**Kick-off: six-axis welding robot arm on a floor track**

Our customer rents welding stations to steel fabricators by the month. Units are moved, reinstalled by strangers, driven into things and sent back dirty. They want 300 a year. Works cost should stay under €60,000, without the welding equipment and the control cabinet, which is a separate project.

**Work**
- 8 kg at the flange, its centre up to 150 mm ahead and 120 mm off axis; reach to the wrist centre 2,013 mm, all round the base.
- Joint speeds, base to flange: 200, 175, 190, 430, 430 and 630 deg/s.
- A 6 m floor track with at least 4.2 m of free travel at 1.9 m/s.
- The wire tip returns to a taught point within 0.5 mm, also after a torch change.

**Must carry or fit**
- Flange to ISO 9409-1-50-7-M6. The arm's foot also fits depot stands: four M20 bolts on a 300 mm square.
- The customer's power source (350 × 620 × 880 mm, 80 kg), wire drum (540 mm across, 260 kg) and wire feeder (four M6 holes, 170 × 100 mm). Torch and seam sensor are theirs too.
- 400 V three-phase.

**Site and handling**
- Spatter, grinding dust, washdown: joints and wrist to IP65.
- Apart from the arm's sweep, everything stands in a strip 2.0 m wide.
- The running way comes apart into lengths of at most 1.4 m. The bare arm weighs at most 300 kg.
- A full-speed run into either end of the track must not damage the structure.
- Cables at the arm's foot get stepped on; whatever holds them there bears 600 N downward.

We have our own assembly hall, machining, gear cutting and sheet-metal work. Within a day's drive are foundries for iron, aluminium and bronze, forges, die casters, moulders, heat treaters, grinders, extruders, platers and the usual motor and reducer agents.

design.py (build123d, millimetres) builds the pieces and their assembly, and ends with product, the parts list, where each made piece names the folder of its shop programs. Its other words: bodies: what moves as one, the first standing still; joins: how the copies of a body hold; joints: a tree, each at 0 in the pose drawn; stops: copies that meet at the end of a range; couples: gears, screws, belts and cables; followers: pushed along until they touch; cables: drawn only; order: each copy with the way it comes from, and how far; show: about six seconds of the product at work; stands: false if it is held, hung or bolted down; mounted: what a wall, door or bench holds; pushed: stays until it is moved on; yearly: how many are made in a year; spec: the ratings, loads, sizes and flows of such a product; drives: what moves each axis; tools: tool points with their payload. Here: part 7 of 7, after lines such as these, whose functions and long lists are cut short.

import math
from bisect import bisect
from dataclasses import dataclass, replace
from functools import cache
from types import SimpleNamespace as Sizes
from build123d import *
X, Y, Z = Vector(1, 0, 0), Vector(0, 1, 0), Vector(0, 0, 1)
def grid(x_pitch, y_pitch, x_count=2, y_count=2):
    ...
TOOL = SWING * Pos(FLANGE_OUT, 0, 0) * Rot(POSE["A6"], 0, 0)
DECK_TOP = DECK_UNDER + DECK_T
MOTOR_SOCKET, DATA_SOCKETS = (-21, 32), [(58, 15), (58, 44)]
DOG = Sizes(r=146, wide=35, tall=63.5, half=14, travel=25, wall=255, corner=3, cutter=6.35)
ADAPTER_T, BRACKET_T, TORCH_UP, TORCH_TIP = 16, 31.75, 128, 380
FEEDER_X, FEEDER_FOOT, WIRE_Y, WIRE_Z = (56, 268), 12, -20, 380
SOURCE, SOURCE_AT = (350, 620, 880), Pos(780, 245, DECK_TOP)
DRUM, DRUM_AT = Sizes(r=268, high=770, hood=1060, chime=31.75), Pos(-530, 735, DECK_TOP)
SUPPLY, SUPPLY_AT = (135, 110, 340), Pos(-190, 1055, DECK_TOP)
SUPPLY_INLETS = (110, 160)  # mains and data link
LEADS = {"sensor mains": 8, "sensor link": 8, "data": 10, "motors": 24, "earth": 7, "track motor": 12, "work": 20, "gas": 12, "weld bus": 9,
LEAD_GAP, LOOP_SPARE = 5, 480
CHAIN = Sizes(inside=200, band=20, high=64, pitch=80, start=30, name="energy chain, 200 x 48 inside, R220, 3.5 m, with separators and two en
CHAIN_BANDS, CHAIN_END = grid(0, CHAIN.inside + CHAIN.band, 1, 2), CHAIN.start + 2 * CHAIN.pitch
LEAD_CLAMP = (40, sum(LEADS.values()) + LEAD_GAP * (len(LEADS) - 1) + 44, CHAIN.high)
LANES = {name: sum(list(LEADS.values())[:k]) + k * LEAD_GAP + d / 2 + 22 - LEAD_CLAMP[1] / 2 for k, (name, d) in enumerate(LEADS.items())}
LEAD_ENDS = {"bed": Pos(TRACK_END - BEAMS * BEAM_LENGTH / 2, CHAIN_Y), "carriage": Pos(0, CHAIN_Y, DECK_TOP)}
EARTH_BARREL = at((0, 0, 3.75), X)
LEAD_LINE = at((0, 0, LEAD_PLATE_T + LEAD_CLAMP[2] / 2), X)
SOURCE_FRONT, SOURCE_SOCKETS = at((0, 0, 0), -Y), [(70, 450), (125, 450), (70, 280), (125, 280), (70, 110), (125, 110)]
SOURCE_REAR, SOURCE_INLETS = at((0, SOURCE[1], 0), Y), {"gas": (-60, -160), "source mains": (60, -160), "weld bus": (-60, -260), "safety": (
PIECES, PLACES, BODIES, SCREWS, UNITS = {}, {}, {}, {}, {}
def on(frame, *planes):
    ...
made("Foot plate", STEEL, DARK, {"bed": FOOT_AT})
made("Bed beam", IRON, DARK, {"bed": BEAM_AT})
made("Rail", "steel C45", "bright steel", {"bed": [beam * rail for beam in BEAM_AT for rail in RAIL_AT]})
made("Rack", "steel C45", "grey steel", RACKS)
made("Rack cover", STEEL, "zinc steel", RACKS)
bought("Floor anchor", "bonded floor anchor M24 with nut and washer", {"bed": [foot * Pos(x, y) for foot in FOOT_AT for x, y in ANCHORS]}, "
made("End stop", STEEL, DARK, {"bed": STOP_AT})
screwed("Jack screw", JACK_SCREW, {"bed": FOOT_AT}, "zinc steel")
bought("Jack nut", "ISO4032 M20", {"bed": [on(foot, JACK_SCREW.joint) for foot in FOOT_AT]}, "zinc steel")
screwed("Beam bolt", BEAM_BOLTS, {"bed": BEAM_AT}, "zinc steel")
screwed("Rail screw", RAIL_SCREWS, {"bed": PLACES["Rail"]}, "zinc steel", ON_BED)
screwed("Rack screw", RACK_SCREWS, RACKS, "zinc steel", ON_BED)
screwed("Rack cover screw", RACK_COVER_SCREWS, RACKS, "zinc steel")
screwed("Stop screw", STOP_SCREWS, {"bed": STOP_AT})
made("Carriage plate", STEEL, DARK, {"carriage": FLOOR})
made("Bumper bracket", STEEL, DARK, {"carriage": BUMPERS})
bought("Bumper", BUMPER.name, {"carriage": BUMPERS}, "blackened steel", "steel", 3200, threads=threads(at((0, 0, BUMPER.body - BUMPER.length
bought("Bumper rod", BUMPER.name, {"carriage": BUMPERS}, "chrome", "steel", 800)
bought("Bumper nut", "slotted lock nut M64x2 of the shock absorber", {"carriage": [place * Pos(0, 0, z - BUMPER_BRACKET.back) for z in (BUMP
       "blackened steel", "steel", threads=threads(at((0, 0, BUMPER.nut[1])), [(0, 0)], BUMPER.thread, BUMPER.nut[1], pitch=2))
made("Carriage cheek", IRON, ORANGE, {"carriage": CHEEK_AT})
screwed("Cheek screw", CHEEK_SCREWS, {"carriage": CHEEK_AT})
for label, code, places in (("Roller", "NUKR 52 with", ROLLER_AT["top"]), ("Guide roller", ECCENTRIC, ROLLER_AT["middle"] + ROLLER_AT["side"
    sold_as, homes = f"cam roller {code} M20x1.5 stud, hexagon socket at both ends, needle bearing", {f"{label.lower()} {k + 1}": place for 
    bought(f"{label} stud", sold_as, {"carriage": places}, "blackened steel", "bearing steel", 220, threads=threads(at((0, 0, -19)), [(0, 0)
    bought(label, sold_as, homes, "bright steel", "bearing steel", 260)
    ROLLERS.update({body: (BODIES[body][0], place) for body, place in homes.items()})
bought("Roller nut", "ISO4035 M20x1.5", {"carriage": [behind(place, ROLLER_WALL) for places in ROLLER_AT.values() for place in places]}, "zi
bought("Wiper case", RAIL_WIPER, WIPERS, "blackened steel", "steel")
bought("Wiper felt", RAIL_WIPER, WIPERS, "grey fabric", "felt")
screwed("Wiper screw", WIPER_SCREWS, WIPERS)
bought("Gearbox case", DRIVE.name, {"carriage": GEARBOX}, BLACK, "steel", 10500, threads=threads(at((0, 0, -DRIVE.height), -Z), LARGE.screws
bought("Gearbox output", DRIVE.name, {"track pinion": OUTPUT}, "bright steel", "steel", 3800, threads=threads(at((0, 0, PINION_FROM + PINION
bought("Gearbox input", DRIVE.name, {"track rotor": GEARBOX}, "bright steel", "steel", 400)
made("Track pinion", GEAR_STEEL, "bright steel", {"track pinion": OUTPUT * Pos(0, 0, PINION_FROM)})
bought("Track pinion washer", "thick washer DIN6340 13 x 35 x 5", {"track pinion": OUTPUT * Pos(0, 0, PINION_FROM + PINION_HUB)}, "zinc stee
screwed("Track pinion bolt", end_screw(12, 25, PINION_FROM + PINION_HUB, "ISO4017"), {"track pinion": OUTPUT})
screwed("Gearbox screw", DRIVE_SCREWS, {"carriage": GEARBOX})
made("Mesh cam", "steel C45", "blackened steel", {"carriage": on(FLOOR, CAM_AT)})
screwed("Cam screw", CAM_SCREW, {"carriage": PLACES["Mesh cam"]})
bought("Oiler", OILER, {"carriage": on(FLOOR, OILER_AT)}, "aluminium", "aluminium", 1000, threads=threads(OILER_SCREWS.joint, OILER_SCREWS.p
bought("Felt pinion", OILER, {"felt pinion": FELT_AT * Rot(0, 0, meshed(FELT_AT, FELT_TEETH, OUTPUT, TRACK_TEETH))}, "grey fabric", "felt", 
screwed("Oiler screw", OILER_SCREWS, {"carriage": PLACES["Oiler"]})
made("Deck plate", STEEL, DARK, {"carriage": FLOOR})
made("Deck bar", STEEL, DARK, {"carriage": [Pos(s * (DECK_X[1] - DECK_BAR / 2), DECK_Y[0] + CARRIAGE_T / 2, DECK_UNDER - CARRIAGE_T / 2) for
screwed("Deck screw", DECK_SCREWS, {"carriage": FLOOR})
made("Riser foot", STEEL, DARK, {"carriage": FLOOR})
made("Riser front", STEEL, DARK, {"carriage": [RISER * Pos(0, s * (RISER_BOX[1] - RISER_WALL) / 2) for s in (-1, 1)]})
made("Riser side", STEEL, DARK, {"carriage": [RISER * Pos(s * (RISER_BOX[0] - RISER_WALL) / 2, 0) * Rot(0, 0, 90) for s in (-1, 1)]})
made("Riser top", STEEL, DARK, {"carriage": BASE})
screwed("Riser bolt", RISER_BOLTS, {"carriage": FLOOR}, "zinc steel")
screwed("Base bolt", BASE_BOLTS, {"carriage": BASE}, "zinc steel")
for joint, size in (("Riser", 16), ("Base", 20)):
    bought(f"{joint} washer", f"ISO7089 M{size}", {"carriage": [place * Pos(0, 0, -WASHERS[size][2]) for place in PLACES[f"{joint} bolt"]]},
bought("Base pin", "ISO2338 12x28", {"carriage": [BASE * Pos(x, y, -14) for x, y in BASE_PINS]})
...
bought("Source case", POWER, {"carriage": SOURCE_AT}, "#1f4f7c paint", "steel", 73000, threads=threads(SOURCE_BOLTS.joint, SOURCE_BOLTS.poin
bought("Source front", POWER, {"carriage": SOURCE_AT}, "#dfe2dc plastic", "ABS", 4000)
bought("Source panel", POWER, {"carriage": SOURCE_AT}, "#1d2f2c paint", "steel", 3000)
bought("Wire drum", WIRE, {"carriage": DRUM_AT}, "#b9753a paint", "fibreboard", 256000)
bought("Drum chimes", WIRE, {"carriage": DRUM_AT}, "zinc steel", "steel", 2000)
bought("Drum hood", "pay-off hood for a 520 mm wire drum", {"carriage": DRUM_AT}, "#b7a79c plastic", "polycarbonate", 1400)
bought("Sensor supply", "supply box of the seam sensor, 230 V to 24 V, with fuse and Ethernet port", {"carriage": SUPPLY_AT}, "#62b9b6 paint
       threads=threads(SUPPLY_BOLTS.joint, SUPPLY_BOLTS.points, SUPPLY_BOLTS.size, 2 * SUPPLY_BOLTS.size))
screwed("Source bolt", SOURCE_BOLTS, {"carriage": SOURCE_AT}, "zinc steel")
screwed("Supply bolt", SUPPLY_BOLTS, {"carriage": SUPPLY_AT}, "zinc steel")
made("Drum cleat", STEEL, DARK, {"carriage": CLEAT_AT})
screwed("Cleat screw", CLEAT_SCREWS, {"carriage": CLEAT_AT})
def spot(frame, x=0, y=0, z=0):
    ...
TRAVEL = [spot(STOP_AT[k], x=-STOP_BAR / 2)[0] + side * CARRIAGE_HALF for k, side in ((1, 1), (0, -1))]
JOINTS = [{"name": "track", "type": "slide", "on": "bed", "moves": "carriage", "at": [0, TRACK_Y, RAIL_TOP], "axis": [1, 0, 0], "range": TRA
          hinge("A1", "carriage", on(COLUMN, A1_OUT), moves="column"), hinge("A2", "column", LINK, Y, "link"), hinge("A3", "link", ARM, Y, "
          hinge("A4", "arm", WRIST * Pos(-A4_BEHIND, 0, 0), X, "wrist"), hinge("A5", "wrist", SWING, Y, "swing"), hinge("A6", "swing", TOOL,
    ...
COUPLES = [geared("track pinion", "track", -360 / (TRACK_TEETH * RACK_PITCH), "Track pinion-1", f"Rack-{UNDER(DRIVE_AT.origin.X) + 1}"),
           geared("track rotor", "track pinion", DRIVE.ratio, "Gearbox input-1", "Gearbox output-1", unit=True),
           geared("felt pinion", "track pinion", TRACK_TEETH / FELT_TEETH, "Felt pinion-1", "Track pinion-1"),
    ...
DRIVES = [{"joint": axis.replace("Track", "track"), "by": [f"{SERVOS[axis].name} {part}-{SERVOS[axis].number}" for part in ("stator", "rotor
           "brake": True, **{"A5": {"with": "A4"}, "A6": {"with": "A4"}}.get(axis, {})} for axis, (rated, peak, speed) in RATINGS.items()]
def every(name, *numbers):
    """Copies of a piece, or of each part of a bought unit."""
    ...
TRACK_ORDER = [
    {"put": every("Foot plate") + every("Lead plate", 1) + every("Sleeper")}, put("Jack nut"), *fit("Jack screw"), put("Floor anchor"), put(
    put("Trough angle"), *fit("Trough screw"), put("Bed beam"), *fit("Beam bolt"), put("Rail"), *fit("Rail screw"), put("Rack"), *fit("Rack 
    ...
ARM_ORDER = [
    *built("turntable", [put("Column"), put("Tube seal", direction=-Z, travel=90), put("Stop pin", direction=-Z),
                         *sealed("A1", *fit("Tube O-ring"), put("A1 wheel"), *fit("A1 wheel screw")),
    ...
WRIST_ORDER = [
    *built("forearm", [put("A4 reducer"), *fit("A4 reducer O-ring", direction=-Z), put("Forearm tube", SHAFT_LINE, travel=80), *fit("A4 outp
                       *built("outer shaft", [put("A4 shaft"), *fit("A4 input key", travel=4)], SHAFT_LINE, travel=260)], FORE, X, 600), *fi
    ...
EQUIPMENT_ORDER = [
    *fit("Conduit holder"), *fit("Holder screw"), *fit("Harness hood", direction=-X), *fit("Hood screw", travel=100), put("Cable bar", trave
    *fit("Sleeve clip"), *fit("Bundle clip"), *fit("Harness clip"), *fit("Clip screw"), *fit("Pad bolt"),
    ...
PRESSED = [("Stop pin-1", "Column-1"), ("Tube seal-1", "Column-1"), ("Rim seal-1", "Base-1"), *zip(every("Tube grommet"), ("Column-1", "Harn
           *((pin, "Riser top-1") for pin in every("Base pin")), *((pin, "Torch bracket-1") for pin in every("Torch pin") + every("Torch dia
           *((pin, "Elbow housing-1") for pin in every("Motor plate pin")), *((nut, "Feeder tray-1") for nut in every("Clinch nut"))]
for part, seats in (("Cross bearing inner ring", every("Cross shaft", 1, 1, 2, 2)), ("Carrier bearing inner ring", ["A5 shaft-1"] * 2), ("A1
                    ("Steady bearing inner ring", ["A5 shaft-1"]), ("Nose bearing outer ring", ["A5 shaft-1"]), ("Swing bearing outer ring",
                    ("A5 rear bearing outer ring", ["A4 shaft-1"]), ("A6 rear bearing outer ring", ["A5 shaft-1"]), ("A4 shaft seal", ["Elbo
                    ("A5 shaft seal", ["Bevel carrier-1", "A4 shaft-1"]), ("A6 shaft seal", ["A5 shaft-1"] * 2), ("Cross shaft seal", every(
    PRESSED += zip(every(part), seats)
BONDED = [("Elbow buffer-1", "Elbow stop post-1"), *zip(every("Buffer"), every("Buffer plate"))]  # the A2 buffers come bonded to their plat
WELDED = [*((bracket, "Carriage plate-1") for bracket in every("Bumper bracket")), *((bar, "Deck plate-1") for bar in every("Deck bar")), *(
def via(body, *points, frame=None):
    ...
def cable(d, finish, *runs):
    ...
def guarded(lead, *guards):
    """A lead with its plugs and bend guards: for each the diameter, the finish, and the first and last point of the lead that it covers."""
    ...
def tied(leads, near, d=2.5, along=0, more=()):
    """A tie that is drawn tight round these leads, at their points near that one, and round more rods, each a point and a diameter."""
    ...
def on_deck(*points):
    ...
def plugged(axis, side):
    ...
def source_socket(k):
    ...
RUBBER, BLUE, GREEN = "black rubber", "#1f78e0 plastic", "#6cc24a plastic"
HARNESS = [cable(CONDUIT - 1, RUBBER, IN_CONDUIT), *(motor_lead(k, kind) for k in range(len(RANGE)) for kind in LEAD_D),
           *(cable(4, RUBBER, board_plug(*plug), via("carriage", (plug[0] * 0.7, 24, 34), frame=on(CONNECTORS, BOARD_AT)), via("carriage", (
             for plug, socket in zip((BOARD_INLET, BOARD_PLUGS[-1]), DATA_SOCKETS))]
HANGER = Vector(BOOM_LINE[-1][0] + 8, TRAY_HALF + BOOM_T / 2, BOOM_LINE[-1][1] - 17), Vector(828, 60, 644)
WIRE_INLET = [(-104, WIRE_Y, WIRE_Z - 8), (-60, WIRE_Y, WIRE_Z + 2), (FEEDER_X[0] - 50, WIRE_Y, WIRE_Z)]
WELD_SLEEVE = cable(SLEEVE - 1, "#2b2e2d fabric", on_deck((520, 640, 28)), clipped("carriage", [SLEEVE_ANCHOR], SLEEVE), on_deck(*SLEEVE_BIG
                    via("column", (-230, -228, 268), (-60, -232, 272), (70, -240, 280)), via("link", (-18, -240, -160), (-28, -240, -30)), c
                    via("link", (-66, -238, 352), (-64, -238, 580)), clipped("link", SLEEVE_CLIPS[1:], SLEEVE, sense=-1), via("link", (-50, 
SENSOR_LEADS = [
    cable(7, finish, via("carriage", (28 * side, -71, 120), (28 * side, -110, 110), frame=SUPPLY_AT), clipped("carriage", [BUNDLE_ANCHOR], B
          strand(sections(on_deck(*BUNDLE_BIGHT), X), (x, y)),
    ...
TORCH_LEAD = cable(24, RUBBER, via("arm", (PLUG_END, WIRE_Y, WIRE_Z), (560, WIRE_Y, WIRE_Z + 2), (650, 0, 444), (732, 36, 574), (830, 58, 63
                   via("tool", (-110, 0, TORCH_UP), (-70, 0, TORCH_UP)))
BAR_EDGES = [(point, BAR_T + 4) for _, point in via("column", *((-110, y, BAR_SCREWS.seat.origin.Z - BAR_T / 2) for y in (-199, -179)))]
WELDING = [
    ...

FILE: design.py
    *guarded(cable(3, "steel", via("arm", *(HANGER[0] + (HANGER[1] - HANGER[0]) * t for t in (0, 0.1, 0.7, 1)))), (10, "steel", 1, 2)),  # hanger with its spring
    *guarded(cable(11, BLUE, via("carriage", (0, 0, DRUM.hood + 40), (0, 0, DRUM.hood + 130), frame=DRUM_AT),
                   via("carriage", (-480, 735, 1785), (-390, 735, 1812), (-270, 735, 1670), (-230, 735, 1390), (-220, 640, 1130), (-195, 420, 1100), (-178, 270, 1185), (-150, 80, 1390)),
                   via("link", (-165, -120, 600), (-135, -140, 960)), via("arm", (-200, -105, 150), (-195, -50, 275), (-140, WIRE_Y, 352), *WIRE_INLET)),
             (22, RUBBER, 0, 2), (26, RUBBER, 8, 9), (16, "bright steel", 15, 17)),  # wire conduit with its chafing sleeve and two bend guards
    *(part for k, d, finish, reach in ((5, 11, BLUE, 20), (4, 11, "#c0283c plastic", 0), (2, 20, RUBBER, 100), (3, 14, RUBBER, 60), (1, 9, "white plastic", 140))
      for part in guarded(cable(d, finish, source_socket(k), on_deck((SOURCE_AT.position.X + SOURCE_SOCKETS[k][0], 150 - reach, 0.55 * SOURCE_SOCKETS[k][1]), (740, 90 - reach, d / 2 + 1),
                                                                     (580 - reach, 130 - reach / 2, d / 2 + 1), (570 - reach, 420, d / 2 + 1), (570, 600, 22), (520, 640, 28))),
                          (d + 14, RUBBER if finish == RUBBER else "nickel", 0, 1))),
    *(tied([*SENSOR_LEADS, WELD_SLEEVE], via("column", (-110, -214, 326)), 5, along, BAR_EDGES) for along, _ in grid(5, 0, 4, 1)),  # strap round the cable bar
    *(tied(SENSOR_LEADS, near) for near in (via("link", (60, -225, 500)), via("link", (12, -236, 925)), via("tool", (40, -8, 228)))),
    *(tied([TORCH_LEAD, *SENSOR_LEADS], via("arm", near)) for near in ((650, 0, 444), (830, 58, 634), (962, 10, 510))),
    *(cable(9, "#e3d226 plastic", via("carriage", *((x + 14 * k * (y < 700), y - 16 * k, DECK_TOP + z) for x, y, z in (
        (605, 790, 60), (560, 780, 54), (470, 655, 64), (360, 520, 6), (305, 380, 6), (470, 340, 28), (575, 215, 30), (595, 60, 30), (490, -5, 28), (365, 50, 6), (270, 228, 6), (275, 520, 14), (120, 760, 38), (-122, 1050, 30))))) for k in range(2))]


def loop(lane, beyond, outward=0):
    """The way round the rolling loop, between two points that lie that far beyond the clamps."""
    low, high = ((on(LEAD_ENDS[body], LEAD_LINE) * Pos(lane, side * outward)).position for body, side in (("bed", -1), ("carriage", 1)))
    r, centre = (high.Z - low.Z) / 2, (low + high) / 2 - X * ((TRAVEL[1] - TRAVEL[0]) / 4 + LOOP_SPARE / 2)
    return via("bed", low + X * beyond, low + X * (beyond - 20)) + via("carriage", centre - Z * r, centre - X * r, centre + Z * r, high + X * (beyond - 20), high + X * beyond)


def looped(name, finish, *runs):
    """A lead from its clamp on the floor, through the energy chain and its clamp on the deck."""
    return cable(LEADS[name], finish, loop(LANES[name], LEAD_CLAMP[0]), *runs)


def socket(point, mouth):
    return via("carriage", (*point, mouth + 40), (*point, mouth), frame=CONNECTORS)


def source_inlet(name):
    return via("carriage", (*SOURCE_INLETS[name], 70), (*SOURCE_INLETS[name], 20), frame=on(SOURCE_AT, SOURCE_REAR))

SUPPLIES = [
    looped("sensor mains", RUBBER, on_deck((85, 1105, 30), (60, 1050, 36), (-60, 1040, 90)), via("carriage", *((SUPPLY[0] / 2 + x, 0, SUPPLY_INLETS[0]) for x in (30, 14)), frame=SUPPLY_AT)),
    looped("sensor link", GREEN, on_deck((99, 1105, 50), (66, 1040, 74), (-60, 1045, 144)), via("carriage", *((SUPPLY[0] / 2 + x, 0, SUPPLY_INLETS[1]) for x in (30, 14)), frame=SUPPLY_AT)),
    looped("data", "grey plastic", on_deck((115, 1090, 26), (80, 880, 30), (-80, 620, 30), (-256, 465, 6), (-326, 349, 6), (-315, 262, 6), (-250, 256, 12), (-140, 400, 90), (30, 380, 220)), socket(DATA_SOCKETS[0], 24)),
    looped("motors", RUBBER, on_deck((150, 1100, 30), (115, 870, 13), (-70, 660, 13), (-247, 529, 13), (-348, 468, 13), (-426, 332, 13), (-382, 222, 13), (-290, 190, 18), (-222, 235, 44), (-150, 345, 120), (-60, 385, 200)),
           socket(MOTOR_SOCKET, 26)),
    looped("earth", "#9acd32 plastic", on_deck((180, 1105, 26), (190, 860, 20), (280, 560, 34), (270, 300, 130), (170, 252, 168)), via("carriage", (0, 0, 50), (0, 0, 23), frame=on(PLACES["Earth terminal"][0], EARTH_BARREL))),
    looped("track motor", RUBBER, on_deck((205, 1115, 26), (215, 860, 7), (190, 620, 7), (168, 500, 50)), plugged("Track", -1)),
    looped("work", RUBBER, on_deck((300, 1160, 26), (470, 920, 12), (500, 720, 66), (495, 480, 40), (480, 180, 11), (560, 10, 11), (740, -60, 11), (850, 20, 230)), source_socket(0)[::-1]),
    looped("gas", RUBBER, on_deck((480, 1240, 36), (690, 1090, 110)), source_inlet("gas")),
    looped("weld bus", GREEN, on_deck((490, 1252, 50), (690, 1090, 210)), source_inlet("weld bus")),
    looped("safety", "grey plastic", on_deck((515, 1262, 60), (750, 1100, 210)), source_inlet("safety")),
    looped("source mains", RUBBER, on_deck((550, 1285, 36), (800, 1110, 110)), source_inlet("source mains")),
    *(cable(CHAIN.band, "black plastic", loop(y, -CHAIN_END, outward)) for _, y in CHAIN_BANDS for outward, _ in grid(CHAIN.band, 0, 3, 1)),
    cable(7, RUBBER, socket(DATA_SOCKETS[1], 24)[::-1], on_deck((45, 390, 170), (50, 470, 70), (110, 485, 50)), plugged("Track", 1)),
    cable(5, RUBBER, via("arm", *((x, WIRE_Y, z) for x, z in ((405, WIRE_Z - 22), (388, 322), (330, 308), (290, 324), (FEEDER_X[1], 326))))),
    cable(5, RUBBER, via("tool", *((x, y, TORCH_UP) for x, y in ((119, 35), (116, 48), (90, 52), (30, 38), (-40, 20), (-110, 13)))))]  # the collision contact's cores run in the torch lead to the feeder

# Supply rails. The cabinet has the main switch and a breaker for each; all come through the energy chain behind the track.
#   400 V three-phase, rectified to 560 V, feeds seven servo amplifiers: 26 A peak for the track, 16 A for A1 and A2, 10 A for A3, 5 A for each wrist motor.
#   24 V 6 A feeds seven brake outputs. The arm's phases, earths and brakes enter at the motor socket (16 A a pole) and go on in 1.5 and 1 mm2 cores;
#   the track motor has a lead of its own, 2.5 mm2. A 16 mm2 earth lead ends on its own screw in the base.
#   24 V 0.5 A and the serial link enter at the data socket and feed the resolver board, which has a fuse and makes 12 V and 3.3 V.
# Each motor's power lead (phases, earth, brake and protector) is crimped to its contacts in that socket, and its screened resolver lead is plugged on the board.
# There are no terminals on the arm; the leads' plugs pass through yoke and cable tube one at a time. Each of the seven resolvers has its own
# input on the board, the track's through the resolver socket. The two-channel stop circuit in the cabinet, with the gate of the cell's fence in it,
# takes the torque off all amplifiers and drops the brake supply. The power source (400 V, 23 kVA) sends 500 A, gas, water and the feeder's 42 V
# through the sleeve, and the work lead brings the current back; the sensor's supply box (230 V) sends 24 V 0.5 A and data through the green and black bundle.
# Signals, all to the cabinet:
#   "weld bus" is the fieldbus to the source: arc, wire and gas on and off, set values, arc established and faults.
#   "sensor link" is the Ethernet line on which the sensor's box sends the seam corrections.
#   "safety" has four 24 V pairs. Two take the stop circuit to the source's stop input, which cuts the arc and the feeder. Two bring back the collision
#   sensor's normally closed contacts, by torch lead, feeder, sleeve and source; an open contact stops drives and arc.
#   The six arm motors' thermal protectors are linked in series behind the motor socket, on two of its poles (18 phases, 6 earths, 12 brake poles, 2 for this, 2 spare),
#   the track motor's on a pair in its lead; each loop has a 24 V input that stops the amplifiers.
CABLES = HARNESS + WELDING + SUPPLIES

product = {
    "name": "Six-axis arc-welding robot on a floor track",
    "yearly": 300,
    "pieces": PIECES,
    "bodies": BODIES,
    "joins": [*([a, b, "press"] for a, b in PRESSED), *([a, b, "weld"] for a, b in WELDED), *([a, b, "glue"] for a, b in BONDED),
              ["Sensor clamp-1", "Torch neck-1", "clamp"], ["Wire drum-1", "Deck plate-1", "rests"],
              ["Drum hood-1", "Wire drum-1", "rests"]],  # the drum's lever ring also closes over the hood's rim
    "joints": JOINTS,
    # A2, A3 and A5 meet their hard stops a degree or more past the controller's limits; A4 and A6 have none.
    "stops": [{"joint": "track", "at": end, "between": [f"Bumper rod-{k}", f"End stop-{k}"]} for end, k in zip(TRAVEL, (2, 1))]
             + [{"joint": "dog", "at": side * DOG.travel, "between": [buffer, "Base-1"]} for side, buffer in zip((1, -1), every("Dog buffer"))],
    "followers": [{"joint": "dog", "between": ["Stop dog-1", "Stop pin-1"], "pushed": True}],
    "couples": COUPLES,
    "drives": DRIVES,
    "tools": [{"on": "Tool flange-1", "at": spot(TOOL), "payload_kg": 8}],
    "cables": CABLES,
    "order": TRACK_ORDER + ARM_ORDER + WRIST_ORDER + EQUIPMENT_ORDER,
    "show": [{"move": {"track": 500, "A1": 55, "A2": 32, "A3": -12, "A4": 49, "A5": -48, "A6": -80}, "seconds": 1.5},
             {"move": {"track": -1900}, "seconds": 3.5, "steady": True},
             {"move": {"track": 0, "A1": 0, "A2": 0, "A3": 0, "A4": 0, "A5": 0, "A6": 0}, "seconds": 1.8}],
    "stands": False,
    "mounted": every("Foot plate") + every("Floor anchor") + every("Lead plate", 1) + every("Small anchor") + every("Sleeper") + every("Sleeper anchor"),
    "spec": {"grams": 255000 + 2900000, "volts": 400, "mates": [["Tool flange-1", "PCD 50"], ["Base-1", "holes 300"]]},
}
